**Kick-off: agricultural spraying quadcopter, 30 litres**

Spraying contractors and larger farms treat wet, steep or small fields that a tractor can't enter. They buy from our dealers, carry the machine in a pickup, and work it with one pilot and one helper. We need a battery-powered spraying quadcopter for them, at 2,000 a year.

**Work**
- Carry 30 litres (30 kg) of spray liquid.
- Fly for 0.17 h on one charge, on a sortie that starts full and sprays the tank out evenly.
- Deliver at least 14 L/min in total. The pilot sets the drop size from the handset in flight, and sees there how many litres are left.
- Work from 0 to 40 °C, among crop chemicals and dust.

**Size and mass**
- At most 45 kg ready to fly with an empty tank, so that two people can lift it.
- Ready to fly, it fits on a pad 2.8 m square, measured over the turning rotors.
- For transport it fits into 1.1 × 0.8 × 0.9 m (length, width, height).
- One person makes it ready or packs it without tools.

**Loads and protection**
- A rough landing with a full tank may put 800 N on one foot.
- The electrics meet IP67, because crews hose the machine down.

**What it must fit**
- Customers' chargers are for 14-cell lithium packs of 51.8 V. The pack is changed in the field, by hand and without tools.
- Filling hoses have a 40 mm spout.

**Cost**
- Factory cost below €5,000, with tooling paid back within two years. Where two solutions both work, take the one with fewer different pieces or the cheaper tool.

Processes and suppliers are open. Please come back with a layout, the main load cases, and a frank list of what still needs testing.

---

**1. Weight sets the rotor size**

I budget 40 kg dry. Full, that is 70 kg or 687 N, so each rotor lifts 172 N in hover.

- With 1.17 m rotors, ideal power is 172^1.5/√(2 × 1.2 × 1.07) = 1.4 kW each. At 70 % rotor and 87 % drive efficiency, the battery gives about 178 A.
- Hover current falls with mass^1.5. It averages 125 A as the tank empties evenly. Spraying and electronics add up to 12 A, so 85 % of 30 Ah lasts 0.19 h.
- Rotors of 0.9 m would need 231 A when full and last 0.15 h, which is too short.

The rotor axes cross the arms 1,295 mm apart lengthwise and 1,339 mm across. With the rotors' tilt (see 2), that leaves about 120 mm between the front and rear discs.

**2. Four arms that pass each other when folded**

Each rotor is 615 mm from its hinge, but the hinges are only 500 mm apart along the frame. On upright hinges, the folded front and rear arms would meet. Plug-in arms avoid this, but they leave loose pieces and open connectors in a wet field.

I lean every hinge axis 8° toward the nose. The front arms then rise as they fold back, and the rear arms sink as they fold forward. The price is that the rotors lean with them. Canting the rotors about their arms, by 9° in front and 3° behind, brings their mean lean down to about 3°, so the aircraft hovers that much more nose-up than it stands.

The arms are 42 × 2 mm carbon tube. At full thrust (334 N, see 4) the socket's mouth sees 334 N × 0.505 m = 169 N m, or 70 MPa on 2,400 mm³. At the 21 mm lead hole, 69 N m gives 47 MPa on what is left, and more at the hole's edge, so the tube has to be tested there.

**3. A latch that flight loads can't open**

Lift bends the arm across the hinge pin. 334 N × 0.615 m = 205 N m gives 4.9 kN on each of two bushes 41.5 mm apart, or 95 MPa on 8 × 6.5 mm. PTFE-lined steel bushes carry 250 MPa at rest. The cheeks, 58 mm apart between their middles, hold the pin with 3.5 kN each. Over the 8 mm from bush to cheek, this bends the 8 mm pin to about 570 MPa, against 1,080 yield in class 12.9; its fatigue life has to be worked out before release.

The latch resists only turning about the pin. The front rotors are canted 9°, so this is 334 × sin 9° × 0.615 m = 32 N m, plus 13 N m of motor torque. A toggle link set to 1.5 kN, acting 55 mm from the pin, holds 83 N m. It stops 3° past dead centre, and a sprung trigger hooks the lever to the arm. A plain cross-bolt would be cheaper, but it leaves play and needs a tool.

**4. Direct drive**

- Hover at about 2,800 rpm takes 2.0 kW/293 rad/s = 6.9 N m from a motor rated at 7 N m. With a full tank the balance lies 14 mm behind the middle (see 6), so the rear rotors carry 2 % more and need 7.0 N m, which leaves no margin.
- At 3,900 rpm, thrust and torque rise by (3,900/2,800)² to 334 N and 13.3 N m, against a peak of 14 N m.
- At 95 rpm/V the motor gives 0.10 N m/A. That is 69 A and 133 A, in a controller for 80 A and 150 A peak.

A reducer would allow a smaller motor, but adds gears and seals. Two 6902 bearings carry the shaft, and the lower one takes the thrust on a shoulder. The windings stand in the open air, so they get a resin coat that leaves the gaps between the coils open to the cooling air. It may make the motors hotter.

**5. Moulded folding blades**

Carbon lay-up is stiffer, but eight blades per aircraft make 16,000 a year, so I mould them in PA6-GF30. Each pulls 7.9 kN at 3,900 rpm (0.217 kg × 0.218 m × 408²). Its eye is 44 × 22 mm round an 18 mm sleeve, which gives 7,900/(566 − 122) = 18 MPa through the cored section. The bore's edge sees 62 MPa (32 in hover), so the stiffer grade (see the end) must also prove its fatigue strength there. A bridge ties the two blade bolts together above the hub, so that the pulls cancel.

**6. Tank between the rails, battery ahead**

Two hollow rails, 65 × 30 mm and 270 mm apart, carry everything. The liquid's centre lies 87 mm behind the middle and the 10 kg battery 165 mm ahead. Together they shift the balance back by (30 × 87 − 10 × 165)/70 = 14 mm when full, and forward by 10 × 165/40 = 41 mm when empty. The rotors' thrust makes up for both.

The HDPE tank is rotationally moulded. Blow moulding is faster, but its tool costs too much for 2,000 tanks. The tank rests on four 50 kg load cells, which read the litres left whatever the tank's shape.

**7. Spinning discs, one pump each**

Pressure nozzles tie drop size to flow; spinning discs separate them. Each 76 mm disc has its own pump, at 7 L/min. In the outlet tubes, of 8 mm bore, that is 2.3 m/s.

Throwing 0.117 kg/s off the rim at 12,000 rpm would take 0.21 N m, and the disc motor is rated at 0.1. Full flow is therefore limited to about 5,600 rpm, and the finest drops to about 3.3 L/min per disc.

**8. Battery and wiring**

The pack drops between two guides onto a floating blade socket, and a thumb catch holds it against a 2 g jolt (200 N). Bare blade contacts would miss IP67, so a foam frame on the socket surrounds them. The pack closes it from 2.5 to 1.5 mm, and it then presses with over 14 kPa, against 10 kPa of water 1 m deep. Two potted bus bars share out the current. The hub board is cast in resin too, as a thin coat alone wouldn't keep standing water out. Arm leads run inside the tubes in waves, which give the 40 mm that folding takes up. Hoses to the discs run in the rear tubes.

**9. Skids**

800 N on a front foot, 118 mm sideways from the socket's mouth, bends the leg with 94 N m. In 22 × 2 mm tube (577 mm³) that is 164 MPa, against 276 MPa yield for 6061-T6.

At the lip of the front socket, I estimate that a 2.7 mm wall would see 150 MPa, against 160 MPa yield. That is too close for a casting whose failure tips a full machine. The lip is therefore 4.7 mm thick, which leaves at most 150 × 2.7/4.7 = 86 MPa. The rear lips stay at 2.7 mm, but their feet stand only 81 mm sideways: 150 × 81/118 = 103 MPa.

**Making**
- Extruded and sawn: rails, crossbeams, both small catches. Each has one constant section.
- Die-cast A380: hinge blocks, arm and leg sockets, motor bases and bells, latch levers. They need draft and even walls; only seats, mounting faces and holes are machined.
- Injection moulded: blades, covers, battery case, lid, pump parts.
- Rotationally moulded: the tank. Its screw spacing scatters, so the collar has 6.5 mm holes over M4 inserts.
- Laser-cut: bus bars, sensor hanger, bay tie. Stamped: blade bridges.
- Bought: carbon tubes, motor cores and magnets, controllers, cells, radars, pump and disc motors, fittings.

**Assembly and service**
1. Screw rails, crossbeams and hinge blocks together.
2. Add battery guides, load cells, arm clips and skids.
3. Build each arm with its motor and leads, then pin it in and fit its latch.
4. Fit and pot the bus bars; add avionics, battery socket and covers.
5. Lower the tank, fasten two thumb screws, then fit manifold, pumps and hoses.
6. Fit the blades and drop in the battery.

The strainer comes out from outside under a union nut, and its opening drains the tank. To lift the tank out, the pumps and the hose elbows with their tubes must come off first.

**Check against the brief**
- 30 litres: met as drawn, with the full mark 84 mm below the brim's; the mark is to be checked by filling.
- 0.17 h: 0.19 h calculated with 15 % in reserve, on assumed efficiencies and a warm pack; to be tested. A cold pack gives less, and may need warming first. Hovering full throughout, it would last only 0.13 h.
- 14 L/min: to be tested.
- Drop size from the handset: met in principle, but the finest drops are missed at full flow (see 7). Is up to 6.6 L/min in all enough for them, or should I fit disc motors and drivers for 0.21 N m plus the drag of seal and air?
- Litres left: load cells fitted; accuracy to be tested.
- 45 kg: met on the 40 kg budget; to be weighed.
- 2.8 m pad: met, 2.45 × 2.52 m.
- Transport: met, about 0.9 × 0.67 × 0.79 m.
- No tools to unfold, pack or change the battery: met, with levers, wing screws and a thumb catch. Whether one person can work them all is to be tested.
- 800 N on a foot: the tube holds, and the sockets' lips see at most 103 MPa, against 160 MPa yield (see 9); to be tested.
- IP67: to be tested. Modules and lead sockets are bought to it, the bus bars and the hub board are potted, the rotor motors' windings are coated with resin, and the covers drain. The foam frame seals the battery's contacts (see 8) only while the pack is in, so crews must hose the machine with its pack in place. Will that do, or does the bare socket need a sealed cover?
- 51.8 V, 14 cells: met, but which plug do the chargers have? 40 mm spout: met, the opening is 52 mm.
- 0 to 40 °C and chemicals: not met yet. The rear motors hover at their rated torque with a full tank, and the resin on their windings may make them hotter. One that overheats drops the machine, so the motors need a higher torque rating, and a peak further above 13.3 N m; their added weight comes off the 0.19 h, and 3 kg in all would leave 0.17 h (85 % of 30 Ah at 147 A). A taller stator lifts the bell, hub and blades with it, so its size and the room for the folded rotors have to be worked out. Solvents in crop chemicals swell EPDM and can crack PC-ABS, so the lid's seal, grommets, filler cap and battery case need soak tests or other materials. The rest, dust included, is to be tested.
- Cost: not costed, nor is the tools' payback; both need priced parts and tools before release. Hinge blocks shared front to rear, one arm socket for all corners, moulded blades and the rotational tank serve it.

Two weak spots remain. Glass-filled blades may flutter near 3,550 rpm when damp, and near 3,050 when wet and warm, so full speed waits for a spin test. They must be at least twice as stiff when wet and warm, which lifts 3,050 rpm by √2 to 4,300, a tenth above full speed. That calls for a dearer material such as carbon-filled nylon. Its fibres lie mostly along the blade and stiffen it less against twisting, so the grade has to be found by trial, and spun wet and warm. And nothing warns the pilot of an open arm latch. Each latch needs a sealed switch that keeps the rotors from starting until it is shut. Where the switch can see the lever past dead centre, and how its lead gets past the arm clip, have to be worked out.

The model that follows doesn't have the stiffer blades, the latch switches or the stronger rotor motors yet. These three hold up its release, and so do the hinge pins' fatigue life and the costing; the disc motors wait for your answer.

design.py (build123d, millimetres) builds the pieces and their assembly, and ends with product, the parts list, where each made piece names the folder of its shop programs. Part 1 of 6:

FILE: design.py
"""Agricultural spraying quadcopter with a 30 litre tank, four folding arms and two centrifugal nozzles."""

import functools
import math

from build123d import *


# ---------------------------------------------------------------- layout
# x runs from nose to tail. The frame stands nose-up, and is alike at both ends when turned over about y.
FRAME_HEIGHT = 510
FRAME_PITCH = 12
RAIL_LENGTH, RAIL_HIGH, RAIL_WIDE = 552, 65, 30
RAIL_INSIDE = 135
RAIL_Y = RAIL_INSIDE + RAIL_WIDE / 2
RAIL_OUTSIDE = RAIL_INSIDE + RAIL_WIDE
FOLD_ALONG, FOLD_ACROSS = 250, 208
FOLD_LEAN = 8
FOLD_RANGE = 128
ARM_SWEEP = 50
ARM_OFFSET = 15
ARM_REACH = 615
ARM_D, ARM_WALL = 42, 2
ROTOR_CANT_FRONT, ROTOR_CANT_REAR = 9, 3
DRAFT, SHUT_LEAN = 1, 3  # the second holds where the halves of a mould shut on each other
NOOK, RIB_NOOK, TIGHT_NOOK = 1.2, 0.8, 0.6  # the inside corners of mouldings: between walls, at ribs and bosses, and where there is no room for more

FRAME = Pos(0, 0, FRAME_HEIGHT) * Rot(0, FRAME_PITCH, 0)
X, Y, Z = Vector(1, 0, 0), Vector(0, 1, 0), Vector(0, 0, 1)
BOTH = (-1, 1)
SIDES, ENDS = {-1: "left", 1: "right"}, {-1: "front", 1: "rear"}
CUT = Mode.SUBTRACT


def tan(angle):
    return math.tan(math.radians(angle))


def polar(radius, angle):
    return radius * math.cos(math.radians(angle)), radius * math.sin(math.radians(angle))


def ring_of(radius, count, start=0):
    return [polar(radius, start + 360 * k / count) for k in range(count)]


def corners(x, y):
    return [(a * x, b * y) for a in BOTH for b in BOTH]


def mirrored(half):
    """A closed outline from its half at positive y."""
    return [*half, *((p[0], -p[1], *p[2:]) for p in reversed(half) if p[1])]


# ---------------------------------------------------------------- features
def outline(points, radius=0):
    """A polygon whose corners are rounded by their third number, or else by radius."""
    if sum(a[0] * b[1] - b[0] * a[1] for a, b in zip(points, [*points[1:], points[0]])) < 0:
        points = points[::-1]
    bends = []
    for before, p, after in zip([points[-1], *points], points, [*points[1:], points[0]]):
        at, r = Vector(p[:2]), p[2] if len(p) > 2 else radius
        back, on = (Vector(before[:2]) - at).normalized(), (Vector(after[:2]) - at).normalized()
        half = math.radians(back.get_angle(on)) / 2
        bends.append((at + back * (r / math.tan(half)), at + (back + on).normalized() * (r / math.sin(half) - r), at + on * (r / math.tan(half))) if r else (at, at, at))
    edges = []
    for (start, middle, end), (following, _, _) in zip(bends, [*bends[1:], bends[0]]):
        if (end - start).length > 1e-6:
            edges.append(Edge.make_three_point_arc(start, middle, end))
        if (following - end).length > 1e-6:
            edges.append(Edge.make_line(end, following))
    return Face(Wire(edges))


def oblong(x0, x1, y0, y1, radius=0):
    return outline([(x0, y0), (x1, y0), (x1, y1), (x0, y1)], radius)


def prism(face, start, end, draft=0, plane=Plane.XY):
    """A sketch extruded from one level of a plane to another; with draft it narrows as it goes."""
    solid = extrude(face, abs(end - start), dir=Z, taper=draft, mode=Mode.PRIVATE).solid()
    return plane.offset(start).location * (solid if end > start else solid.mirror(Plane.XY))


def pad(face, start, end, draft=0, plane=Plane.XY, mode=Mode.ADD):
    add(prism(face, start, end, draft, plane), mode=mode)


def pad_across(face, low, high, draft=DRAFT, plane=Plane.XY, parting=0, mode=Mode.ADD):
    """A pad that is widest at the parting and has draft toward both ends."""
    add(prism(face, parting, low, draft, plane).fuse(prism(face, parting, high, draft, plane)), mode=mode)


def post(at, along, d, length, draft=0, mode=Mode.ADD):
    """A round boss, pin or hole that starts at a point with diameter d."""
    plane = Plane(at, z_dir=along)
    add(Solid.make_cone(d / 2, d / 2 - length * tan(draft), length, plane) if draft else Solid.make_cylinder(d / 2, length, plane), mode=mode)


def bore(at, along, d, length, draft=0):
    post(at, along, d, length, draft, CUT)


def turned(profile, mode=Mode.ADD, at=Location()):
    """Revolves a profile of (radius, z) about z."""
    revolve(at * (Plane.XZ * outline(profile)), Axis.Z.located(at), mode=mode)


def slab(x0, x1, y0, y1, z0, z1, mode=Mode.ADD):
    add(Solid.make_box(x1 - x0, y1 - y0, z1 - z0, Plane((x0, y0, z0))), mode=mode)


def rib(start, end, thick, low, high, draft=0.5):
    """A straight rib that stands on the level low."""
    run = Vector(end) - Vector(start)
    pad(oblong(0, run.length, -thick / 2, thick / 2), low, high, draft, Plane(start, x_dir=run, z_dir=Z))


def hexagon(flats):
    return outline(ring_of(flats / math.sqrt(3), 6))


def disc(d):
    return Face(Wire.make_circle(d / 2))


def sector(inner, outer, start, end):
    """A part of a ring, between two angles."""
    inside, outside = (Edge.make_three_point_arc(*(polar(r, angle) for angle in (start, (start + end) / 2, end))) for r in (inner, outer))
    return Face(Wire([inside, Edge.make_line(inside @ 1, outside @ 1), outside, Edge.make_line(outside @ 0, inside @ 0)]))


def nooks(solid, *levels):
    """The sharp inside corners; with levels, those that lie flat at one of these heights."""
    normals = {}
    for face in solid.faces():
        for edge in filter(lambda edge: edge.length > 0.01, face.edges()):
            if not levels or any(all(abs((edge @ t).Z - z) < 0.01 for t in (0, 0.4, 1)) for z in levels):
                normals.setdefault(edge, []).append(face.normal_at(edge @ 0.5))
    return [edge for edge, ways in normals.items() if ways[0].get_angle(ways[-1]) > 45 and ways[0].cross(ways[-1]).dot(edge % 0.5) < 0]


def other_hand(piece, plane=Plane.XZ):
    with BuildPart() as hand:
        add(piece.mirror(plane))
    return hand.part


PITCH = {3: 0.5, 4: 0.7, 5: 0.8, 6: 1, 8: 1.25}
FINE_PITCH = 1
CLEARANCE = {3: 3.4, 4: 4.5, 5: 5.5, 6: 6.6, 8: 9}
LEAD_IN = 0.5


def plain(at, along, d, depth, **more):
    """A drilled hole."""
    return dict(at=Vector(at), along=Vector(along).normalized(), d=d, depth=depth, **more)


def reamed(at, along, d, depth):
    return plain(at, along, round(d - 0.2, 1), depth, ream=d)


def tapped(at, along, size, depth):
    return plain(at, along, round(size - PITCH[size], 2), depth + 3 * PITCH[size], tap=size, tap_depth=depth)


def fine_tapped(at, along, size, depth):
    return plain(at, along, size - FINE_PITCH, depth + 2 * FINE_PITCH, tap=size, tap_depth=depth, pitch=FINE_PITCH)


def drill(holes):
    tools = []
    for hole in holes:
        sizes = [(hole.get("ream", hole["d"]), hole["depth"]), *([(hole["tap"], hole["tap_depth"])] if "tap" in hole else [])]
        tools += [Solid.make_cylinder(d / 2, depth + 2, Plane(hole["at"] - hole["along"] * 2, z_dir=hole["along"])) for d, depth in sizes]
        if wide := hole.get("countersink"):
            tools.append(Solid.make_cone(wide / 2 + 0.5, 0, wide / 2 + 0.5, Plane(hole["at"] - hole["along"] * 0.5, z_dir=hole["along"])))
    add(tools, mode=CUT)


def threads(holes):
    """The tapped holes of a bought unit, for its entry in the product."""
    return [{"male": False, "d": h["tap"], "pitch": PITCH[h["tap"]], "from": h["at"], "to": h["at"] + h["along"] * h["tap_depth"]} for h in holes if "tap" in h]


def fine_thread(male, size, start, end):
    return [{"male": male, "d": size, "pitch": FINE_PITCH, "from": start, "to": end}]


def spot(frame, x=0, y=0, z=0):
    """Where a point of a frame lies."""
    return (frame * Pos(x, y, z)).position


def heading(frame, way):
    return spot(frame, *way) - spot(frame)


def faceted(half, radius, inset=0, rim=None):
    """The convex body through these corners and their mirror images, with flat facets and rounded edges; inset moves every face inward.
    It runs on past a level face at the height rim, where it will be cut open."""
    hull = ConvexPolyhedron([*half, *((x, -y, z) for x, y, z in half if y)], mode=Mode.PRIVATE)
    facets = []
    for face in sorted(hull.faces(), key=lambda f: -f.area):
        way, at = face.normal_at(), face.center()
        if way.Y > -1e-6 and all(way.get_angle(other) > 5 for _, other in facets):
            facets.append((at + way * 15 if rim is not None and abs(at.Z - rim) < 1e-6 else at, way))
    core = Solid.make_box(2000, 2000, 2000, Plane((-1000, -1000, -1000)))
    for at, way in facets:
        for side in BOTH if way.Y > 1e-6 else (1,):
            core = core.split(Plane((at.X, side * at.Y, at.Z), z_dir=(way.X, side * way.Y, way.Z)).offset(-radius), Keep.BOTTOM)
    return core.solid().offset_3d([], radius - inset, kind=Kind.ARC)


# ---------------------------------------------------------------- standard parts
# Every screw that goes into metal without a lock nut has a locking patch on its thread
CAP_HEADS = {3: (5.5, 3, 2.5), 4: (7, 4, 3), 5: (8.5, 5, 4), 6: (10, 6, 5), 8: (13, 8, 6)}  # ISO 4762: diameter, height, key
BUTTON_HEADS = {3: (5.7, 1.65, 2), 4: (7.6, 2.2, 2.5), 5: (9.5, 2.75, 3)}  # ISO 7380
SUNK_HEADS = {3: (6.72, 1.86, 2), 4: (8.96, 2.48, 2.5)}  # ISO 10642
PAN_HEADS = {2.9: (5.5, 2.4), 3.5: (6.6, 2.9)}
LOCK_NUTS = {4: (7, 3.2, 5), 5: (8, 4.7, 6.2), 6: (10, 5.2, 7)}  # ISO 10511: flats, metal height, whole height
PILOT = {2.9: 2.3, 3.5: 2.8}
BUTTON_FLANGES = {4: (9.4, 0.8)}  # ISO 7380-2: diameter, thickness
SHOULDER_D, SHOULDER_THREAD, SHOULDER_HEAD = 8, 11, 5.5  # as ISO 7379, thread M6
DOWEL_FIT = 0.03  # a pressed dowel's hole is reamed so much under size


def shank(d, length):
    return [(0, -length), (0.38 * d, -length), (d / 2, 0.12 * d - length)]


def make_cap_screw(d, length):
    wide, high, key = CAP_HEADS[d]
    with BuildPart() as screw:
        turned([*shank(d, length), (d / 2, 0), (wide / 2, 0), (wide / 2, 0.9 * high), (0.45 * wide, high), (0, high)])
        pad(hexagon(key), high, 0.45 * high, mode=CUT)
    return screw.part


def make_button_screw(d, length):
    wide, high, key = BUTTON_HEADS[d]
    with BuildPart() as screw:
        turned([*shank(d, length), (d / 2, 0), (wide / 2, 0), (wide / 2, 0.15 * high), (0.43 * wide, 0.52 * high), (0.23 * wide, high), (0, high)])
        pad(hexagon(key), high, 0.4 * high, mode=CUT)
    return screw.part


def make_flange_screw(d, length):
    with BuildPart() as screw:
        add(make_button_screw(d, length))
        post((0, 0, 0), Z, *BUTTON_FLANGES[d])
    return screw.part


def make_sunk_screw(d, length):
    wide, high, key = SUNK_HEADS[d]
    with BuildPart() as screw:
        turned([*shank(d, length), (d / 2, -high), (wide / 2, 0), (0, 0)])
        pad(hexagon(key), 0, -0.7 * high, mode=CUT)
    return screw.part


def make_tapping_screw(d, length):
    wide, high = PAN_HEADS[d]
    with BuildPart() as screw:
        turned([(0, -length), (0.1 * d, -length), (d / 2, 0.8 * d - length), (d / 2, 0), (wide / 2, 0), (wide / 2, 0.58 * high), (0.33 * wide, high), (0, high)])
        for x, y in ((0.45 * d, 0.1 * d), (0.1 * d, 0.45 * d)):
            slab(-x, x, -y, y, 0.46 * high, high, CUT)
    return screw.part


def make_lock_nut(d):
    flats, metal, high = LOCK_NUTS[d]
    with BuildPart() as nut:
        pad(hexagon(flats), 0, metal)
        turned([(0, metal), (0.47 * flats, metal), (0.4 * flats, high), (0, high)])
        bore((0, 0, 0), Z, d, high)
    return nut.part


def make_flange_nut():
    """DIN 6926, M6."""
    with BuildPart() as nut:
        turned([(0, 0), (7.1, 0), (7.1, 1.1), (4.7, 2.2), (4.7, 6), (4, 9.1), (0, 9.1)])
        pad(hexagon(10), 0, 5.7)
        bore((0, 0, 0), Z, 6, 9.1)
    return nut.part


def make_ring(inside, outside, high):
    """A washer, sleeve or bearing ring."""
    with BuildPart() as ring:
        turned([(inside / 2, 0), (outside / 2, 0), (outside / 2, high), (inside / 2, high)])
    return ring.part


def make_dowel(d, length):
    with BuildPart() as dowel:
        turned([(0, 0), (0.4 * d, 0), (d / 2, 0.1 * d), (d / 2, length - 0.1 * d), (0.4 * d, length), (0, length)])
    return dowel.part


def make_disc_spring(inside, outside, thick, high):
    """At its free height; its upper rim lies on z = 0."""
    with BuildPart() as spring:
        turned([(inside / 2, 0), (outside / 2, thick - high), (outside / 2, -high), (inside / 2, -thick)])
    return spring.part


def make_wave_washer(inside, outside, thick, high):
    def rim(d, z):
        return Edge.make_spline([Vector(*polar(d / 2, 15 * k), z + (high - thick) * math.sin(math.radians(22.5 * k)) ** 2) for k in range(24)], periodic=True)

    rims = [rim(inside, 0), rim(outside, 0), rim(outside, thick), rim(inside, thick)]
    with BuildPart() as washer:
        add(Solid(Shell([Face.make_surface_from_curves(a, b) for a, b in zip(rims, [*rims[1:], rims[0]])])).fix())
    return washer.part


CATCH_SPRING, CATCH_SPRING_FITTED, CATCH_PIN_D = (0.5, 5, 8, 19), 13, 3  # wire, outside, coils, free length
SPRING_SEAT_D = CATCH_SPRING[1] + 0.6


def make_catch_spring():
    wire, outside, *_ = CATCH_SPRING
    return make_ring(outside - 2 * wire, outside, CATCH_SPRING_FITTED)


def make_thin_nut(d, flats, high):
    with BuildPart() as nut:
        pad(hexagon(flats), 0, high)
        bore((0, 0, 0), Z, d, high)
    return nut.part


def make_o_ring(inside, cord):
    with BuildPart() as ring:
        Torus((inside + cord) / 2, cord / 2)
    return ring.part


def make_shoulder_screw(length):
    r = SHOULDER_D / 2 - 0.015
    with BuildPart() as screw:
        turned([*shank(6, length + SHOULDER_THREAD), (3, -length), (r, -length), (r, 0), (6.5, 0), (6.5, SHOULDER_HEAD - 0.6), (5.9, SHOULDER_HEAD), (0, SHOULDER_HEAD)])
        pad(hexagon(4), SHOULDER_HEAD, 2.2, mode=CUT)
    return screw.part


def make_flanged_bush(length):
    """Steel-backed bush 8 x 10 with a flange 15 x 1, which lies on z = 0."""
    with BuildPart() as bush:
        turned([(4.02, 1), (7.5, 1), (7.5, 0), (5.02, 0), (5.02, 1.3 - length), (4.7, 1 - length), (4.02, 1 - length)])
    return bush.part


def standoff_holes(length):
    return [tapped((0, 0, 0), Z, 4, 12), tapped((0, 0, length), -Z, 4, 12)]


def make_standoff(length):
    with BuildPart() as standoff:
        pad(hexagon(7), 0, length)
        drill(standoff_holes(length))
    return standoff.part


# ---------------------------------------------------------------- frame
RAIL_FLANGE, RAIL_WEB = 6, 5
BEAM_ALONG, BEAM_LONG, BEAM_HIGH = 256, 40, 60
BEAM_WEB, BEAM_FLANGE = 3, 4
BEAM_BOLT, BEAM_BOSS = 14, 5
BLOCK_DOWEL, BLOCK_DOWEL_D = 46, 8  # from the crossbeam toward the middle of the rail
BEAM_FACE_SCREW_Y, BEAM_PORT_Y, BEAM_PORT_D = 104, 70, 24
BEAM_TOP_SCREW_Y = (52, 118)
PLUG_CLIP_X, PLUG_CLIP_Y = 8.5, 80  # three screws under the rear beam, for the clips of the tank's plugs
CABLE_WAY_D, GROMMET_D, GROMMET_DROP = 22, 12, 14
BUSH_ROOM_D = CABLE_WAY_D + 1  # in the rail's outer wall, round the hinge block's bush
FILLER_LONG, FILLER_HIGH = RAIL_WIDE - 2 * RAIL_WEB - 0.2, 50
BATTERY_X = -165
GUIDE_SCREW_X, GUIDE_SCREW_Z = 30, 545
TIE_X, TIE_Z, TIE_HIGH, TIE_FLANGE, TIE_SHEET, TIE_SCREW = -107, 530, 50, 26, 2, (17, 14)
SEAT_MIDDLE, SEAT_SPREAD, CELL_SCREW = 96.5, 70, 19
CLIP_ALONG, CLIP_SCREW_Z = 200, (-62, -86)
# The front legs have no brace, so their sockets are screwed on both sides of the leg.
LEG_SCREWS, LEG_SCREW_D = {-1: (-44, 22, 39), 1: (30, 48)}, {-1: 6, 1: 5}  # from the leg toward the frame's middle


def rail_section():
    outside = [(-RAIL_WIDE / 2, -RAIL_HIGH / 2), (RAIL_WIDE / 2, -RAIL_HIGH / 2), (RAIL_WIDE / 2, RAIL_HIGH / 2), (-RAIL_WIDE / 2, RAIL_HIGH / 2)]
    inside = [(y - math.copysign(RAIL_WEB, y), z - math.copysign(RAIL_FLANGE, z)) for y, z in outside]
    return outline(outside, 2), outline(inside, 1)


def rail_holes():
    """The left rail's holes; its outer face looks toward -y."""
    own = (FRAME * Pos(0, -RAIL_Y, 0)).inverse()
    face, top = RAIL_WIDE / 2, RAIL_HIGH / 2
    holes = [plain((end * BEAM_ALONG, -face, 0), Y, BUSH_ROOM_D, RAIL_WEB + 2) for end in BOTH]
    holes += [plain((end * BEAM_ALONG, face, 0), -Y, CABLE_WAY_D, RAIL_WEB + 2) for end in BOTH]
    holes += [plain((end * BEAM_ALONG + u, -face, w), Y, CLEARANCE[5], RAIL_WIDE + 2) for end in BOTH for u, w in corners(BEAM_BOLT, BEAM_BOLT)]
    holes += [reamed((end * (BEAM_ALONG - BLOCK_DOWEL), -face, 0), Y, BLOCK_DOWEL_D + DOWEL_FIT, RAIL_WEB + 2) for end in BOTH]
    holes += [tapped(spot(own, BATTERY_X + k * GUIDE_SCREW_X, -RAIL_INSIDE, GUIDE_SCREW_Z), -Y, 4, RAIL_WEB + 2) for k in BOTH]
    holes += [tapped(spot(own, TIE_X + TIE_SCREW[0], -RAIL_INSIDE, TIE_Z + k * TIE_SCREW[1]), -Y, 4, RAIL_WEB + 2) for k in BOTH]
    holes += [tapped(spot(own * clip_frame(end, -1), 0, z, 0), Y, 5, RAIL_WEB + 2) for end in BOTH for z in CLIP_SCREW_Z]
    holes += [tapped((SEAT_MIDDLE + k * SEAT_SPREAD + j * CELL_SCREW, 0, top), -Z, 4, RAIL_FLANGE + 2) for k in BOTH for j in BOTH]
    holes += [plain((SEAT_MIDDLE + k * SEAT_SPREAD, face, top - GROMMET_DROP), -Y, GROMMET_D, RAIL_WEB + 2) for k in BOTH]
    holes += [tapped(spot(own, *p), Z, LEG_SCREW_D[end], RAIL_FLANGE + 2) for end in BOTH for p in leg_screw_spots(end, -1)]
    return holes


@functools.cache
def make_rail_left():
    outside, inside = rail_section()
    with BuildPart() as rail:
        pad(outside, -RAIL_LENGTH / 2, RAIL_LENGTH / 2, plane=Plane.YZ)
        pad(inside, -RAIL_LENGTH / 2, RAIL_LENGTH / 2, plane=Plane.YZ, mode=CUT)
        drill(rail_holes())
    return rail.part


def make_rail_right():
    return other_hand(make_rail_left())


def make_grommet(wall, fit=0):
    """For a 12 hole in a wall that reaches down from z = 0."""
    r = (GROMMET_D + fit) / 2
    with BuildPart() as grommet:
        turned([(4, 2), (r + 2, 2, 0.8), (r + 2, 0), (r, 0), (r, -wall), (GROMMET_D / 2 + 0.7, -wall), (GROMMET_D / 2 - 0.8, -wall - 3), (4, -wall - 3)])
    return grommet.part


def filler_section():
    """It shuts the rail's end at +x, and is open toward the rail's middle for the cables."""
    end, boss, way = RAIL_LENGTH / 2 - BEAM_ALONG, BEAM_BOLT + BEAM_BOSS, CABLE_WAY_D / 2
    half = [(end, FILLER_HIGH / 2), (end - 3, FILLER_HIGH / 2), (end - 3, boss, 1), (7, boss, 2), (4, way + 4, 2), (-4, way + 4, 2), (-7, boss, 2), (-boss, boss, 4), (-boss, way - 1.5, 3), (-7, way - 1.5, 2), (-4, way, 2), (way, way, 8)]
    return outline(mirrored(half))


def make_rail_filler():
    """It carries the load of the hinge's screws through the hollow rail."""
    half = FILLER_LONG / 2
    with BuildPart() as filler:
        pad_across(filler_section(), -half, half, plane=Plane.XZ)
        for k in BOTH:
            for u, w in corners(BEAM_BOLT, BEAM_BOLT):
                bore((u, k * half, w), -k * Y, CLEARANCE[5] + 2 * half * tan(DRAFT), half, DRAFT)
    return filler.part


def beam_section():
    u, w, boss = BEAM_LONG / 2 - BEAM_WEB, BEAM_HIGH / 2 - BEAM_FLANGE, BEAM_BOLT - BEAM_BOSS
    quarter = [(u, boss, 1), (boss, boss, 4), (boss, BEAM_BOLT + BEAM_BOSS, 4), (u, BEAM_BOLT + BEAM_BOSS, 1), (u, w, 1)]
    half = [*quarter, *((-x, y, r) for x, y, r in reversed(quarter))]
    return oblong(-BEAM_LONG / 2, BEAM_LONG / 2, -BEAM_HIGH / 2, BEAM_HIGH / 2, 2), outline(mirrored(half))


def beam_holes():
    """The face at -x looks out of the frame."""
    holes = [plain((-BEAM_LONG / 2, side * BEAM_PORT_Y, 0), X, BEAM_PORT_D, 14) for side in BOTH]
    holes += [tapped((u, side * RAIL_INSIDE, w), -side * Y, 5, 14) for side in BOTH for u, w in corners(BEAM_BOLT, BEAM_BOLT)]
    holes += [tapped((-BEAM_LONG / 2, y, w), X, 5, 13) for y, w in corners(BEAM_FACE_SCREW_Y, BEAM_BOLT)]
    holes += [tapped((0, side * y, BEAM_HIGH / 2), -Z, 4, BEAM_FLANGE + 2) for side in BOTH for y in BEAM_TOP_SCREW_Y]
    holes += [tapped((PLUG_CLIP_X, k * PLUG_CLIP_Y, -BEAM_HIGH / 2), Z, 5, BEAM_FLANGE + 2) for k in (-1, 0, 1)]
    return holes


def make_crossbeam():
    outside, inside = beam_section()
    with BuildPart() as beam:
        pad(outside, -RAIL_INSIDE, RAIL_INSIDE, plane=Plane.XZ)
        pad(inside, -RAIL_INSIDE, RAIL_INSIDE, plane=Plane.XZ, mode=CUT)
        drill(beam_holes())
    return beam.part


def make_bay_tie():
    """The third crossbeam, between battery and tank."""
    t, y = TIE_SHEET, RAIL_INSIDE
    with BuildPart() as tie:
        pad(outline([(TIE_FLANGE, y), (0, y, 2 * t), (0, -y, 2 * t), (TIE_FLANGE, -y), (TIE_FLANGE, t - y), (t, t - y, t), (t, y - t, t), (TIE_FLANGE, y - t)]), -TIE_HIGH / 2, TIE_HIGH / 2)
        drill([plain((TIE_SCREW[0], -y, k * TIE_SCREW[1]), Y, 5, 2 * y) for k in BOTH])
    return tie.part


# ---------------------------------------------------------------- arm hinge
FORK_GAP, FORK_HALF = 25.3, 32.5
PAD_Y, PAD_THICK = FOLD_ACROSS - RAIL_OUTSIDE, 7
BLOCK_BUSH_WALL = PAD_THICK + RAIL_WEB + 1  # the bush reaches past the edge inside the rail, round which the rear arm's leads turn
STOP_X = 18  # the faces that the latch presses together, from the hinge pin along the arm
LATCH_Y = -52
LEVER_X, LINK_X, LEVER_THROW = 30, 50, 80
LEVER_SET = 3  # degrees past dead centre, where the lever lies on the socket: the link's load holds it shut
EAR_SCREW = (-221, 168.5)
CAST_DRAFT = 1.5
ARM_IN_BLOCK = Rot(0, 0, 180 + ARM_SWEEP)
RAIL_IN_BLOCK = Rot(0, FRAME_PITCH + FOLD_LEAN, 0) * Pos(FOLD_ALONG - BEAM_ALONG, 0, 0)


def block_frame(end, side):
    return Pos(spot(FRAME, end * FOLD_ALONG, side * FOLD_ACROSS)) * Rot(0, -FOLD_LEAN + (180 if end > 0 else 0), 0)


def fork_room():
    """The room between the cheeks, which a slide forms from the outer side."""
    back, near, far = PAD_Y - PAD_THICK, spot(ARM_IN_BLOCK, STOP_X, -25), spot(ARM_IN_BLOCK, STOP_X, -62)
    with BuildPart() as room:
        pad(outline([(90, back), (near.X + 1.2, back, 1), (near.X, near.Y, 1), (far.X, far.Y), (-88, far.Y), (-92, -60), (94, -60)]), -30, 30)
        pad(outline([(y, k * (FORK_GAP - y * tan(0.6))) for y, k in ((-61, -1), (50, -1), (50, 1), (-61, 1))]), -100, 100, plane=Plane.YZ, mode=Mode.INTERSECT)
    return room.part


def hinge_block_casting(stock=1.2):
    with BuildPart() as block:
        pad_across(outline([(56, PAD_Y + stock, 2), (-33, PAD_Y + stock, 2), (-74, 16, 8), (-64, -2, 9), (-10, -17, 16), (20, -14, 14), (56, 24, 8)]), -FORK_HALF, FORK_HALF, CAST_DRAFT)
        add(fork_room(), mode=CUT)
        for k in BOTH:
            pad(outline([(-33.5, 40), (-55, 25), (-33.5, 10)], 2.5), k * FORK_HALF, k * 2.5, 2, mode=CUT)
            for pocket in ([(-29, 35), (-29, -3), (-13, -8), (-13, 12), (-3, 14), (-3, 35)], [(2, 35), (2, 14), (13, 10), (14, -7), (19, -7), (47, 24), (47, 29), (15, 29), (15, 35)]):
                pad(outline(pocket, 1.5), k * FORK_HALF, k * (FORK_HALF - 3), 5, mode=CUT)
    return block.part


def block_pad_holes():
    return [plain(spot(RAIL_IN_BLOCK, u, PAD_Y, w), -Y, d, PAD_THICK + 1) for u, w, d in [(0, 0, CABLE_WAY_D), *((u, w, CLEARANCE[5]) for u, w in corners(BEAM_BOLT, BEAM_BOLT))]]


def block_dowel_hole():
    return reamed(spot(RAIL_IN_BLOCK, BLOCK_DOWEL, PAD_Y), -Y, BLOCK_DOWEL_D - DOWEL_FIT, PAD_THICK + 1)


def block_pin_holes():
    own = block_frame(-1, -1).inverse()
    up, at = heading(own, Z), spot(own, EAR_SCREW[0], -EAR_SCREW[1], 0)
    holes = [reamed(p + Z * FORK_HALF, -Z, SHOULDER_D, 2 * FORK_HALF + 2) for p in (Vector(), spot(ARM_IN_BLOCK, LEVER_X, LATCH_Y))]
    return [*holes, tapped(at + up * ((FORK_HALF - at.Z) / up.Z), -up, 4, 10)]


@functools.cache
def make_hinge_block_left():
    with BuildPart() as block:
        add(hinge_block_casting())
        split(bisect_by=Plane((0, PAD_Y, 0), z_dir=-Y))
        drill([*block_pad_holes(), block_dowel_hole(), *block_pin_holes()])
    return block.part


def make_hinge_block_right():
    return other_hand(make_hinge_block_left())


def make_cable_bush(d, wall):
    """It lines a cable's way through a wall of metal; it is split, and springs against the hole."""
    r = d / 2
    with BuildPart() as bush:
        turned([(r - 0.6, 1, 0.5), (r + 1.5, 1), (r + 1.5, 0), (r + 0.02, 0), (r + 0.02, 0.8 - wall), (r - 0.3, 0.5 - wall), (r - 0.6, 0.5 - wall)])
    return bush.part


SOCKET_HALF, SOCKET_GAP, SOCKET_BOX, SOCKET_END, BUSH_SEAT = 24, 17, 56, 110, 16
TUBE_START, TUBE_PIN_X = 45, 86
SOCKET_BORE = ARM_D + 0.1  # carbon tube 42, bonded
LUG_HALF, LINK_PIN_D = 4, 5
FOLD_GIVE = 0.05  # degrees by which the stop faces yield as the toggle passes dead centre
ROLLER_D = 28  # on the hinge pin; leads and hose bend round it
ARM_AXIS = Plane((0, -ARM_OFFSET, 0), x_dir=Y, z_dir=X)
LEVER_IN_ARM, LEVER_EDGE = Pos(LEVER_X, LATCH_Y, 0) * Rot(0, 0, LEVER_SET), 7.5


def socket_recess(k):
    """The sunk panel in the socket's top (1) or underside (-1), which a slide forms."""
    return prism(outline([(20, 9), (20, -35), (52, -13)], 2.5), k * (SOCKET_HALF + 4), k * (SOCKET_HALF - 2), 5)


def arm_socket_casting():
    box, side = SOCKET_HALF + 0.7, ARM_OFFSET + 13
    with BuildPart() as socket:
        pad_across(oblong(-24.5, side, -box, box, 6), -14, SOCKET_BOX, 0.6, ARM_AXIS, LINK_X)
        pad(outline([(-12, -12, 11), (STOP_X, -24), (STOP_X, -45), (70, -45), (70, 15), (STOP_X, 13), (-12, 12, 11)]), -30, 30, mode=Mode.INTERSECT)
        post((LINK_X, -ARM_OFFSET, 0), X, 49, SOCKET_END - LINK_X, 0.6)
        pad(oblong(-40, 40, -SOCKET_GAP - 0.5, SOCKET_GAP + 0.5), -14, STOP_X, 0.8, ARM_AXIS, CUT)
        pad(oblong(-19, side - 5, -SOCKET_GAP, SOCKET_GAP, 4), STOP_X, TUBE_START - 4, 1.5, ARM_AXIS, CUT)
        bore((SOCKET_END, -ARM_OFFSET, 0), -X, SOCKET_BORE - 0.6, SOCKET_END - TUBE_START - 0.3, 0.6)
        bore((TUBE_START + 1, -ARM_OFFSET, 0), -X, 32.5, 5, 2)
        for k in BOTH:
            pad(outline([(25.4, k * 8, 1.5), (25.4, k * 22, 3.5), (14, k * 22, 1.5)]), SOCKET_BOX, TUBE_START - 1.5, CAST_DRAFT, ARM_AXIS, CUT)
            bore((SOCKET_BOX, -19.3 - ARM_OFFSET, k * 19.5), -X, 5, SOCKET_BOX - TUBE_START + 3, CAST_DRAFT)
        with BuildPart() as lug:
            pad_across(oblong(LATCH_Y - 2, -22, -LUG_HALF, LUG_HALF), 30, 75, 0.6, ARM_AXIS, LINK_X, Mode.ADD)
            pad(outline([(LINK_X - 10, -37.5), (LINK_X - 6, LATCH_Y - 6.5, 6), (LINK_X + 6, LATCH_Y - 6.5, 6), (LINK_X + 18, -37.5)]), -10, 10, mode=Mode.INTERSECT)
        with BuildPart() as stops:
            for k in BOTH:
                pad(oblong(-32, -19.5, k * 11.5 - 2.4, k * 11.5 + 2.4), LINK_X, SOCKET_END, 0.6, ARM_AXIS)
            split(bisect_by=Plane(spot(LEVER_IN_ARM, 0, LEVER_EDGE), z_dir=heading(LEVER_IN_ARM, Y)))
        add([socket_recess(k) for k in BOTH], mode=CUT)
    return socket.part


def socket_holes():
    return [reamed((0, 0, SOCKET_HALF + 1), -Z, 10, 2 * SOCKET_HALF + 4), reamed((LINK_X, LATCH_Y, LUG_HALF), -Z, LINK_PIN_D - DOWEL_FIT, 2 * LUG_HALF + 2),
            reamed((TUBE_PIN_X, 24.5 - ARM_OFFSET, 0), -Y, LINK_PIN_D - DOWEL_FIT, 51)]


def make_arm_socket():
    with BuildPart() as socket:
        add(arm_socket_casting())
        turned([(0, TUBE_START), (SOCKET_BORE / 2, TUBE_START), (SOCKET_BORE / 2, SOCKET_END - LEAD_IN), (SOCKET_BORE / 2 + LEAD_IN, SOCKET_END), (0, SOCKET_END)], CUT, ARM_AXIS.location)
        drill(socket_holes())
        for k in BOTH:
            bore((0, 0, k * SOCKET_HALF), k * Z, BUSH_SEAT, 2)
    return socket.part


LEVER_LONG, LEVER_ROOT, LEVER_BACK, LEVER_WALL = 150, 9.5, -12, 3.5
LEVER_HALF, LEVER_WAIST, LEVER_TIP = 24.7, 13, 8
TRIGGER_PIN, TRIGGER_HALF, TRIGGER_SWING, LEVER_FORK = (141, -8), 4.8, 16, 136.5
TRIGGER_SPRING = (126, -5)  # the floor of its cup in the lever
LEVER_PLAN = [(-LEVER_ROOT, LEVER_ROOT, 9), (-LEVER_ROOT, LEVER_BACK + 1, 11.5), (12, LEVER_BACK), (LEVER_LONG - 1, LEVER_BACK, 1.5), (LEVER_LONG, 0, 1), (108, 0.5), (90, LEVER_EDGE, 8), (20, LEVER_EDGE), (8, LEVER_ROOT)]


def lever_channel():
    """The core; it comes through the back at the tip, and leaves a fork for the trigger."""
    room = [(-14, LEVER_HALF - 4.5), (12, LEVER_HALF - 4.5, 10), (62, LEVER_WAIST - 3.5, 20), (90, LEVER_WAIST - 3.5, 10), (108, LEVER_TIP - 2.5, 20), (LEVER_LONG + 3, LEVER_TIP - 2.5)]
    x, y = TRIGGER_SPRING
    with BuildPart() as core:
        pad(outline(mirrored(room)), -14, 1 - LEVER_BACK, DRAFT, Plane.XZ)
        slab(-15, LEVER_FORK, LEVER_BACK - 2, LEVER_BACK + LEVER_WALL, -LEVER_HALF, LEVER_HALF, CUT)
        pad(oblong(x - 4.7, x + 4.7, -LEVER_TIP, LEVER_TIP), -LEVER_BACK, -y - 2, 2, Plane.XZ, CUT)
    return core.part


def latch_lever_casting():
    shape = [(-12, LEVER_HALF), (12, LEVER_HALF, 10), (62, LEVER_WAIST, 20), (90, LEVER_WAIST, 10), (108, LEVER_TIP, 20), (LEVER_LONG + 1, LEVER_TIP)]
    with BuildPart() as lever:
        pad_across(outline(mirrored(shape)), -14, 14, DRAFT, Plane.XZ)
        pad(outline(LEVER_PLAN), -30, 30, mode=Mode.INTERSECT)
        add(lever_channel(), mode=CUT)
        bore((TRIGGER_SPRING[0], LEVER_BACK, 0), Y, SPRING_SEAT_D + 0.2, TRIGGER_SPRING[1] - LEVER_BACK, 2)
    return lever.part


def lever_holes():
    return [reamed((0, 0, LEVER_HALF), -Z, SHOULDER_D + 0.03, 2 * LEVER_HALF + 2), reamed((LEVER_THROW, 0, LEVER_WAIST), -Z, LINK_PIN_D - DOWEL_FIT, 2 * LEVER_WAIST + 2),
            reamed((*TRIGGER_PIN, LEVER_TIP), -Z, CATCH_PIN_D - DOWEL_FIT, 2 * LEVER_TIP + 2)]


def make_latch_lever():
    with BuildPart() as lever:
        add(latch_lever_casting())
        drill(lever_holes())
    return lever.part


LINK_RUN = spot(LEVER_IN_ARM, LEVER_THROW) - Vector(LINK_X, LATCH_Y, 0)
LINK_IN_ARM = Pos(LINK_X, LATCH_Y, 0) * Rot(0, 0, math.degrees(math.atan2(LINK_RUN.Y, LINK_RUN.X)))


def link_angle(fold):
    """Between lever and link, with the arm folded so far."""
    across, long = (spot(Rot(0, 0, fold), LINK_X, LATCH_Y) - spot(LEVER_IN_ARM)).length, LINK_RUN.length
    return math.degrees(math.acos((LEVER_THROW ** 2 + long ** 2 - across ** 2) / (2 * LEVER_THROW * long)))


LINK_SWING = link_angle(0) + link_angle(FOLD_RANGE)  # from locked, through dead centre, to folded


def make_latch_link():
    """A turnbuckle with a fork and an eye; its length is set to a preload of 1.5 kN, and locked."""
    long = LINK_RUN.length
    with BuildPart() as link:
        pad(outline([(-6, -6, 5.5), (26, -5), (26, 5), (-6, 6, 5.5)]), -9, 9)
        slab(-7, 21, -8, 8, -LUG_HALF - 0.15, LUG_HALF + 0.15, CUT)
        post((26, 0, 0), X, 6, long - 30)
        pad(hexagon(9), 29, 46, plane=Plane.YZ)
        post((long, 0, -9), Z, 11, 18)
        drill([plain((x, 0, 9), -Z, LINK_PIN_D + 0.06, 18) for x in (0, long)])
    return link.part


TRIGGER_IN_ARM = LEVER_IN_ARM * Pos(*TRIGGER_PIN, 0)
HOOK_REACH, HOOK_BITE, HOOK_PLAY = 9.5, 1, 0.3  # the hook's face lies straight across from the pin, so that a pull on the lever cannot turn it


def trigger_section():
    """About its pin: a hook with a ramp, a heel that rests inside the lever's back, and a thumb pad over the spring."""
    back, fork = LEVER_BACK - TRIGGER_PIN[1], LEVER_FORK - TRIGGER_PIN[0]
    x, seat, half = TRIGGER_SPRING[0] - TRIGGER_PIN[0], TRIGGER_SPRING[1] - TRIGGER_PIN[1] - CATCH_SPRING_FITTED, SPRING_SEAT_D / 2
    toe = spot(Rot(0, 0, TRIGGER_SWING), x - 9, back)
    hook = [(4.6, -3, 3), (4.6, HOOK_REACH + 2.6, 1), (1.4, HOOK_REACH + 2.6, 0.5), (-HOOK_BITE, HOOK_REACH + 0.4), (-HOOK_BITE, HOOK_REACH), (1.8, HOOK_REACH), (1.8, 3, 1)]
    heel = [(-2.5, 3, 1), (fork - 2.5, back + LEVER_WALL + 1.6, 0.5), (fork - 2.5, back + LEVER_WALL), (fork + 1.5, back + LEVER_WALL), (fork + 1.5, back - 2, 1)]
    tail = [(x + half, seat + 1), (x + half, seat), (x - half, seat), (x - half, seat + 0.6), (toe.X, toe.Y), (toe.X + 0.5, toe.Y - 2.5, 1), (x + half, seat - 2.4, 10), (0, back - 4, 4)]
    return [*hook, *heel, *tail]


def latch_trigger_casting():
    with BuildPart() as trigger:
        pad_across(outline(trigger_section()), -TRIGGER_HALF, TRIGGER_HALF)
    return trigger.part


def trigger_holes():
    return [plain((0, 0, TRIGGER_HALF), -Z, CATCH_PIN_D + 0.2, 2 * TRIGGER_HALF + 1)]


def make_latch_trigger():
    with BuildPart() as trigger:
        add(latch_trigger_casting())
        drill(trigger_holes())
    return trigger.part


KEEPER_LONG, KEEPER_WALL, KEEPER_LUG, KEEPER_BARB = 22, 3, (4, 4.4, 3.6), 3.6  # the lug's length, half width and thickness
BARB_TIP = spot(TRIGGER_IN_ARM, HOOK_BITE, HOOK_REACH - HOOK_PLAY)
KEEPER_IN_ARM = Plane((BARB_TIP.X - KEEPER_BARB, -ARM_OFFSET, 0), x_dir=-Y, z_dir=X).location


def make_lever_keeper():
    """A ring that is bonded to the arm; the trigger hooks under the barb of its lug. z runs out along the arm."""
    (long, half, thick), under = KEEPER_LUG, -BARB_TIP.Y - ARM_OFFSET + 0.15
    top = under + thick
    with BuildPart() as keeper:
        with BuildPart() as lug:
            pad_across(oblong(ARM_D / 2 + 1, top, -half, half), -long, KEEPER_BARB, 0.6)
            side = [(ARM_D / 2, -long), (top, -long), (top, KEEPER_BARB - 2.4), (under + 1, KEEPER_BARB), (under + 0.05, KEEPER_BARB), (under, 0), (ARM_D / 2, 0)]
            pad(outline(side), -half, half, plane=Plane.XZ, mode=Mode.INTERSECT)
        for k in BOTH:
            post((0, 0, 0), k * Z, ARM_D + 2 * KEEPER_WALL + 0.4, KEEPER_LONG / 2, 0.6)
        for k in BOTH:
            bore((0, 0, k * KEEPER_LONG / 2), -k * Z, SOCKET_BORE + KEEPER_LONG * tan(0.6), KEEPER_LONG / 2, 0.6)
    return keeper.part


CLIP_WIDE, CLIP_WALL, CLIP_BASE, CLIP_MOUTH = 32, 6, 7, 32
CLIP_OUT = PAD_Y + ARM_OFFSET / math.cos(math.radians(180 - ARM_SWEEP - FOLD_RANGE)) + (CLIP_ALONG - CLIP_WIDE / 2) * tan(180 - ARM_SWEEP - FOLD_RANGE)


def clip_frame(end, side):
    """On the rail's outer face, level with the folded arm: x outward, y toward the arm."""
    block = block_frame(end, side)
    out, up = side * Y, heading(block, Z)
    return Plane(spot(block, CLIP_ALONG, -side * PAD_Y), x_dir=out, z_dir=out.cross(up)).location


def clip_pins():
    return [Solid.make_cylinder(CLEARANCE[5] / 2, CLIP_BASE + 30, Plane((CLIP_BASE, z, 0), z_dir=-X)) for z in CLIP_SCREW_Z]


def make_arm_clip():
    """Its soft jaws spread as the folded arm snaps in."""
    r, half, mouth = ARM_D / 2, CLIP_WIDE / 2, CLIP_MOUTH / 2
    lips = CLIP_OUT + math.sqrt(r ** 2 - mouth ** 2)
    with BuildPart() as clip:
        with BuildPart() as jaws:
            post((CLIP_OUT, 0, -half), Z, 2 * (r + CLIP_WALL), CLIP_WIDE)
            slab(lips - 1, CLIP_OUT + 40, -30, 30, -half, half, CUT)
        for k in BOTH:
            pad(outline([(lips + x, k * (mouth + y)) for x, y in ((-3, 0), (2, 0), (12, 8), (9.5, 11.5), (1.5, 6.5), (-3, 8.5))], 0.8), -half, half)
        pad(outline([(0, -100), (CLIP_BASE, -100), (CLIP_BASE, -50, 4), (CLIP_OUT - 6, -23), (CLIP_OUT - 22, 8), (0, -30, 6)]), -half, half)
        pad(outline([(CLIP_BASE, -43), (CLIP_OUT - 18, -23), (CLIP_OUT - 27, -8), (CLIP_BASE, -30)], 1.5), -half, half, mode=CUT)
        bore((CLIP_OUT, 0, -half), Z, ARM_D, CLIP_WIDE)
        add(clip_pins(), mode=CUT)
    return clip.part


# ---------------------------------------------------------------- landing gear
SKID_D, SKID_WALL, SKID_BEND = 22, 2, 44
SKID_SPLAY, SKID_INSET = 7, 1.5
SKID_Z = 15
# the skid's centre line from the front socket to the rear one, as x and z
SKID_CORNERS = [(-214, 500), (-446, 138), (-400, SKID_Z), (-304, SKID_Z), (-171, 100), (136, 100), (282, SKID_Z), (366, SKID_Z), (398, 96), (226, 412)]
FOOT_X = (-340, 316)
LEG_DEEP, LEG_BOLT, LEG_BOX = 42, 24, {-1: 34, 1: 30}  # a front leg strains its socket's lip the most, so the wall there is 4.7 thick
LEG_FLANGE, LEG_RIB, LEG_RIB_TOP = 8, 3.5, 19
LEG_CORE_D, LEG_CORE_DEEP = 8, {-1: 11, 1: 28}  # it cores the thick corner between the ribs
LEG_SCREW_IN = 3  # the screw ahead of a front leg stands so far inward, so that a straight driver passes the leg
BRACE_Z, BRACE_D, BRACE_WALL = 222, 18, 1.5
TEE_LONG, TEE_BRANCH, TEE_BOLT, TEE_WALL = 62, 40, 21, 3
LAMP_CLAMP_Z = 252


def skid_point(x, z, side):
    """A point of the skid's plane, which holds the rail's direction and leans outward."""
    drop = -spot(FRAME.inverse(), x, 0, z).Z - RAIL_HIGH / 2
    return Vector(x, side * (RAIL_Y - SKID_INSET + drop * tan(SKID_SPLAY)), z)

def skid_frame(side):
    a, b, c = (skid_point(x, z, side) for x, z in ((0, SKID_Z), (100, SKID_Z), (0, 100)))
    return Plane(a, x_dir=b - a, z_dir=(b - a).cross(c - a)).location


def leg_frame(end, side, z=None):
    """On a leg at its top or at a height: z down the leg, y square to the skid's plane."""
    top, knee = (skid_point(*p, side) for p in (SKID_CORNERS[:2] if end < 0 else SKID_CORNERS[:-3:-1]))
    down = (knee - top).normalized()
    across = -heading(skid_frame(side), Z)
    return Plane(top if z is None else top + down * ((z - top.Z) / down.Z), x_dir=across.cross(down), z_dir=down).location


def skid_line():
    """The corners in the skid's own plane."""
    return [(p.X, p.Y) for p in (spot(skid_frame(-1).inverse(), *skid_point(x, z, -1)) for x, z in SKID_CORNERS)]


def skid_holes():
    own = skid_frame(-1).inverse()
    holes = [plain(spot(own * leg_frame(end, -1), z=LEG_BOLT) + Z * (SKID_D / 2), -Z, CLEARANCE[4], SKID_D + 2) for end in BOTH]
    return [*holes, plain(spot(own * tee_frame(-1), z=-TEE_BOLT) + Z * (SKID_D / 2), -Z, CLEARANCE[5], SKID_D + 2)]


def make_skid():
    with BuildLine() as line:
        FilletPolyline(skid_line(), radius=SKID_BEND)
    path = line.wire()
    with BuildPart() as skid:
        sweep(Plane(path @ 0, z_dir=path % 0) * disc(SKID_D).cut(disc(SKID_D - 2 * SKID_WALL)), path)
        drill(skid_holes())
    return skid.part


def leg_seat(end, side):
    """Where the leg's line meets the rail's underside."""
    leg = FRAME.inverse() * leg_frame(end, side)
    top, down = spot(leg), heading(leg, Z)
    return FRAME * Pos((top - down * ((top.Z + RAIL_HIGH / 2) / down.Z)).X, side * RAIL_Y, -RAIL_HIGH / 2)


def leg_screw_spots(end, side):
    return [spot(leg_seat(end, side), -end * u, -side * LEG_SCREW_IN if u < 0 else 0) for u in LEG_SCREWS[end]]


def leg_socket_casting(end):
    """Two ribs carry the leg's moment out to the screws: on both sides of a front leg, and ahead of a rear one."""
    seat = leg_frame(end, -1).inverse() * leg_seat(end, -1)
    first, last = min(LEG_SCREWS[end][0] - 10, -25), LEG_SCREWS[end][-1] + 10
    wide = 14.5 if end < 0 else 12.5
    rim = [Vector(spot(seat, -end * u).X, *tuple(spot(seat, -end * u, y))[1:]) for u, y in ((first, -max(wide, 14)), (last, -wide), (last, wide), (first, max(wide, 14)))]
    foot, under = prism(outline([(p.X, p.Y) for p in rim], 5), min(p.Z for p in rim) - 2, 60, 0.6), Plane(seat).offset(-LEG_FLANGE)
    heel, toe = (spot(seat, -end * u, 0, -LEG_FLANGE - 2) for u in (first - 4, last + 6))
    half = LEG_BOX[end] / 2
    start = [(heel.X, -70), (heel.X, heel.Z), (half, LEG_RIB_TOP), (-half, LEG_RIB_TOP)] if end < 0 else [(0, -70), (0, LEG_RIB_TOP)]
    with BuildPart() as socket:
        add(foot)
        pad(outline([*start, (toe.X, toe.Z), (toe.X, -70)]), -30, 30, plane=Plane.XZ, mode=Mode.INTERSECT)
        with BuildPart(mode=CUT):
            pad(oblong(-60, 60, LEG_RIB - wide - SKID_INSET / 2, wide - LEG_RIB - SKID_INSET / 2), LEG_RIB_TOP + 1, -70, DRAFT)
            split(bisect_by=under, keep=Keep.BOTTOM)
        if end > 0:
            add(foot.split(under))
        pad(oblong(-half, half, -half, half, half - 4), -42, LEG_DEEP, 0.6)
        split(bisect_by=Plane(seat), keep=Keep.BOTTOM)
        fillet([edge for edge in nooks(socket.part) if edge.length > 18], RIB_NOOK)  # the ribs' roots, on the flange and on the sleeve
        bore((half + 4, -SKID_INSET / 2, 0), -Z, LEG_CORE_D, LEG_CORE_DEEP[end], DRAFT)
        turned([(0, -1), (SKID_D / 2 + 0.05, -1), (SKID_D / 2 + 0.05 + LEG_DEEP * tan(0.55), LEG_DEEP - 1), (SKID_D / 2 + 1.2, LEG_DEEP), (0, LEG_DEEP)], CUT)
        bore((0, 0, -1), -Z, SKID_D - 2, 42, 0.6)
    return socket.part


def leg_socket_holes(end):
    own = leg_frame(end, -1).inverse()
    up = heading(own * FRAME, Z)
    return [*(plain(spot(own, *p), -up, CLEARANCE[LEG_SCREW_D[end]], LEG_FLANGE + 1) for p in leg_screw_spots(end, -1)), plain((0, -LEG_BOX[end] / 2, LEG_BOLT), Y, CLEARANCE[4], LEG_BOX[end] + 1)]


@functools.cache
def make_leg_socket(end):
    """The left one, at the front (-1) or the rear (1)."""
    with BuildPart() as socket:
        add(leg_socket_casting(end))
        drill(leg_socket_holes(end))
    return socket.part


FOOT_LONG, FOOT_EAR, FOOT_SCREW = 32, 5, 19


def foot_pin():
    return Solid.make_cylinder(CLEARANCE[4] / 2, 2 * FOOT_EAR + 40, Plane((-FOOT_EAR, FOOT_SCREW, 0), z_dir=X))


def make_foot():
    half = FOOT_LONG / 2
    with BuildPart() as foot:
        post((0, 0, -half), Z, SKID_D + 7, FOOT_LONG)
        pad(outline([(-11, -SKID_Z, 2), (11, -SKID_Z, 2), (13, -5), (-13, -5)]), -half, half)
        pad(outline([(12, -half), (FOOT_SCREW + 7, -7, 5), (FOOT_SCREW + 7, 7, 5), (12, half)]), -FOOT_EAR, FOOT_EAR, plane=Plane.YZ)
        bore((0, 0, -half), Z, SKID_D - 0.2, FOOT_LONG)
        slab(-0.75, 0.75, 0, 40, -half, half, CUT)
        add(foot_pin(), mode=CUT)
    return foot.part


def tee_frame(side):
    """z down the leg, x toward the other skid."""
    leg = leg_frame(1, side, BRACE_Z)
    down = heading(leg, Z)
    return Plane(spot(leg), x_dir=-side * Y + down * (side * down.Y), z_dir=down).location


BRACE_WAY = heading(tee_frame(-1).inverse(), Y)
BRACE_START = SKID_D / 2 + TEE_WALL + 1
BRACE_LENGTH = 2 * (-spot(tee_frame(-1)).Y - BRACE_START)
BRACE_SCREW = 29


def tee_cores():
    legs = [Solid.make_cone(SKID_D / 2 + 0.05, SKID_D / 2 + 0.05 + 60 * tan(0.55), 60, Plane((0, 0, 0), z_dir=k * Z)) for k in BOTH]
    middle = BRACE_WAY * (BRACE_START + TEE_BRANCH) / 2
    return [*legs, Solid.make_cone(BRACE_D / 2 - 2, BRACE_D / 2 - 2 + 70 * tan(0.55), 70, Plane((0, 0, middle.Z), z_dir=X)).cut(*legs)]


def brace_tee_moulding():
    with BuildPart() as tee:
        post((0, 0, -TEE_LONG / 2), Z, SKID_D + 2 * TEE_WALL + 0.4, TEE_LONG)
        post((0, 0, 0), BRACE_WAY, BRACE_D + 2 * TEE_WALL + 0.4, TEE_BRANCH)
        add(tee_cores(), mode=CUT)
    return tee.part


TEE_HALF, BRANCH_HALF = SKID_D / 2 + TEE_WALL + 0.2, BRACE_D / 2 + TEE_WALL + 0.2


def tee_holes():
    socket = plain(BRACE_WAY * TEE_BRANCH, -BRACE_WAY, BRACE_D + 0.25, TEE_BRANCH - BRACE_START)
    return [socket, plain((-TEE_HALF, 0, -TEE_BOLT), X, CLEARANCE[4], 2 * TEE_HALF + 1), plain(BRACE_WAY * BRACE_SCREW - Y * BRANCH_HALF, Y, CLEARANCE[4], 2 * BRANCH_HALF + 1)]


def make_brace_tee():
    with BuildPart() as tee:
        add(brace_tee_moulding())
        drill(tee_holes())
        bore(BRACE_WAY * BRACE_START, -BRACE_WAY, BRACE_D + 0.25, 3, 59)
    return tee.part


def brace_holes():
    return [plain((0, -BRACE_D / 2, k * (BRACE_LENGTH / 2 + BRACE_START - BRACE_SCREW)), Y, CLEARANCE[4], BRACE_D + 2) for k in BOTH]


def make_brace():
    with BuildPart() as brace:
        post((0, 0, -BRACE_LENGTH / 2), Z, BRACE_D, BRACE_LENGTH)
        bore((0, 0, -BRACE_LENGTH / 2), Z, BRACE_D - 2 * BRACE_WALL, BRACE_LENGTH)
        drill(brace_holes())
    return brace.part


LAMP_CLAMP_LONG, LAMP_SCREW_X, LAMP_EAR = 36, 22, 5
LAMP_SIZE, LAMP_SIDE, LAMP_AHEAD = (24, 44, 84), 46, 20


def lamp_clamp_frame(side):
    """z down the leg, y level and across, x toward the ears."""
    leg = leg_frame(-1, side, LAMP_CLAMP_Z)
    down = heading(leg, Z)
    return Plane(spot(leg), x_dir=-Z + down * down.Z, z_dir=down).location


def lamp_clamp_moulding():
    half = LAMP_CLAMP_LONG / 2
    with BuildPart() as clamp:
        for k in BOTH:
            post((0, 0, 0), k * Z, SKID_D + 7, half, 0.6)
        pad_across(oblong(10, LAMP_SCREW_X + 8, -LAMP_EAR, LAMP_EAR, 2), -9, 9, 0.6)
        for k in BOTH:
            bore((0, 0, k * half), -k * Z, SKID_D + 2 * half * tan(0.55), half, 0.55)
            pad(oblong(5, 40, -1, 1), k * half, 0, 0.6, mode=CUT)
    return clamp.part


def lamp_clamp_holes():
    return [plain((LAMP_SCREW_X, -LAMP_EAR, 0), Y, CLEARANCE[5], 2 * LAMP_EAR + 1)]


def make_lamp_clamp():
    with BuildPart() as clamp:
        add(lamp_clamp_moulding())
        drill(lamp_clamp_holes())
    return clamp.part


def lamp_holes():
    return [tapped((0, -LAMP_SIDE, 0), Y, 5, 10)]


def make_lamp():
    """It shines toward -x; the clamp's screw holds the trunnion at its back. The right one is turned over."""
    deep, wide, high = LAMP_SIZE
    front = -LAMP_AHEAD - deep + 6
    with BuildPart() as lamp:
        pad(oblong(-wide / 2, wide / 2, -high / 2, high / 2, 7), front, front + deep - 6, plane=Plane.YZ)
        for z in range(-36, 37, 12):
            slab(-LAMP_AHEAD, -LAMP_AHEAD + 6, -wide / 2 + 2, wide / 2 - 2, z - 1, z + 1)
        slab(-LAMP_AHEAD, 0, -16, 16, -6, 6)
        post((0, -LAMP_SIDE, 0), Y, 12, LAMP_SIDE + 16)
        pad(oblong(-wide / 2 + 3, wide / 2 - 3, -high / 2 + 3, high / 2 - 3, 4), front, front + 1.5, plane=Plane.YZ, mode=CUT)
        add([Solid.make_cone(8, 2.5, 7, Plane((front + 1.5, y, z), z_dir=X)) for y in (-9, 9) for z in range(-27, 28, 18)], mode=CUT)
        drill(lamp_holes())
    return lamp.part


# ---------------------------------------------------------------- arm and motor mount
# The origin is where the rotor's axis crosses the tube's; x runs out along the arm.
TUBE_END = 20
MOUNT_IN, MOUNT_OUT, MOUNT_TOP, MOUNT_HALF, MOUNT_FLANGE = -46, 28, 30, 25, 5
MOUNT_BORE = ARM_D + 0.05  # carbon tube 42
MOTOR_SCREW = (18, 32)
PINCH_X, PINCH_Z, PINCH_HALF = (-32, 8), -31, 7
ESC_X, ESC_SIZE, ESC_BASE = -160, (128, 54, 32), 26
SADDLE_LONG, SADDLE_SCREW, SADDLE_TOP, SADDLE_WALL, ESC_EAR = 62, (23, 28), 22, 3, 3
SADDLE_SLOT = (16, 5)
CABLE_HOLE_X, CABLE_HOLE_D, LEAD_HOLE_X, LEAD_HOLE_D = -207, 21, -84, 9
MOUNT_MIDDLE, MOUNT_PANEL = sum(PINCH_X) / 2, MOUNT_HALF - 0.4
MOTOR_DOWEL, MOTOR_DOWEL_D = 31.5, 3
CAP_SCREW, CAP_SCREW_DEEP = (19.5, 20.5), 10
ESC_PORTS = [(CABLE_HOLE_X + 2, -4.2, 7.6), (CABLE_HOLE_X + 2, 4.2, 7.6), (CABLE_HOLE_X - 5.4, 0, 6)]  # plus, minus and signal, as x, y and diameter
PHASE_PITCH, PHASE_Z = 9, 32


def cant(end, side):
    return side * (ROTOR_CANT_FRONT if end < 0 else ROTOR_CANT_REAR)


def make_arm_tube(end, side):
    """The angle between its two pin holes sets the rotor's cant."""
    start, across = TUBE_START - ARM_REACH, heading(Rot(-cant(end, side), 0, 0), Y)
    with BuildPart() as tube:
        post((start, 0, 0), X, ARM_D, TUBE_END - start)
        bore((start, 0, 0), X, ARM_D - 2 * ARM_WALL, TUBE_END - start)
        bore(X * (TUBE_PIN_X - ARM_REACH) - across * ARM_D, across, LINK_PIN_D, 2 * ARM_D)
        bore((MOUNT_MIDDLE, -ARM_D, 0), Y, LINK_PIN_D, 2 * ARM_D)
        bore((CABLE_HOLE_X, 0, 0), Z, CABLE_HOLE_D, ARM_D)
        if end > 0:
            bore((LEAD_HOLE_X, 0, 0), -Z, LEAD_HOLE_D, ARM_D)
    return tube.part


def make_tube_grommet(d, top):
    """As it sits in a hole of the arm tube, whose axis is x."""
    with BuildPart() as grommet:
        post((0, 0, 0), Z, d + 5, top)
        bore((-d, 0, 0), X, ARM_D, 2 * d)
        post((0, 0, 0), Z, d, top)
        with BuildPart() as lip:
            post((0, 0, 0), Z, d + 1.4, top)
            post((-d, 0, 0), X, ARM_D - 2 * ARM_WALL, 2 * d, mode=Mode.INTERSECT)
        bore((-d, 0, 0), X, ARM_D - 2 * ARM_WALL - 3, 2 * d)
        bore((0, 0, 0), Z, d - 3.6, top)
    return grommet.part
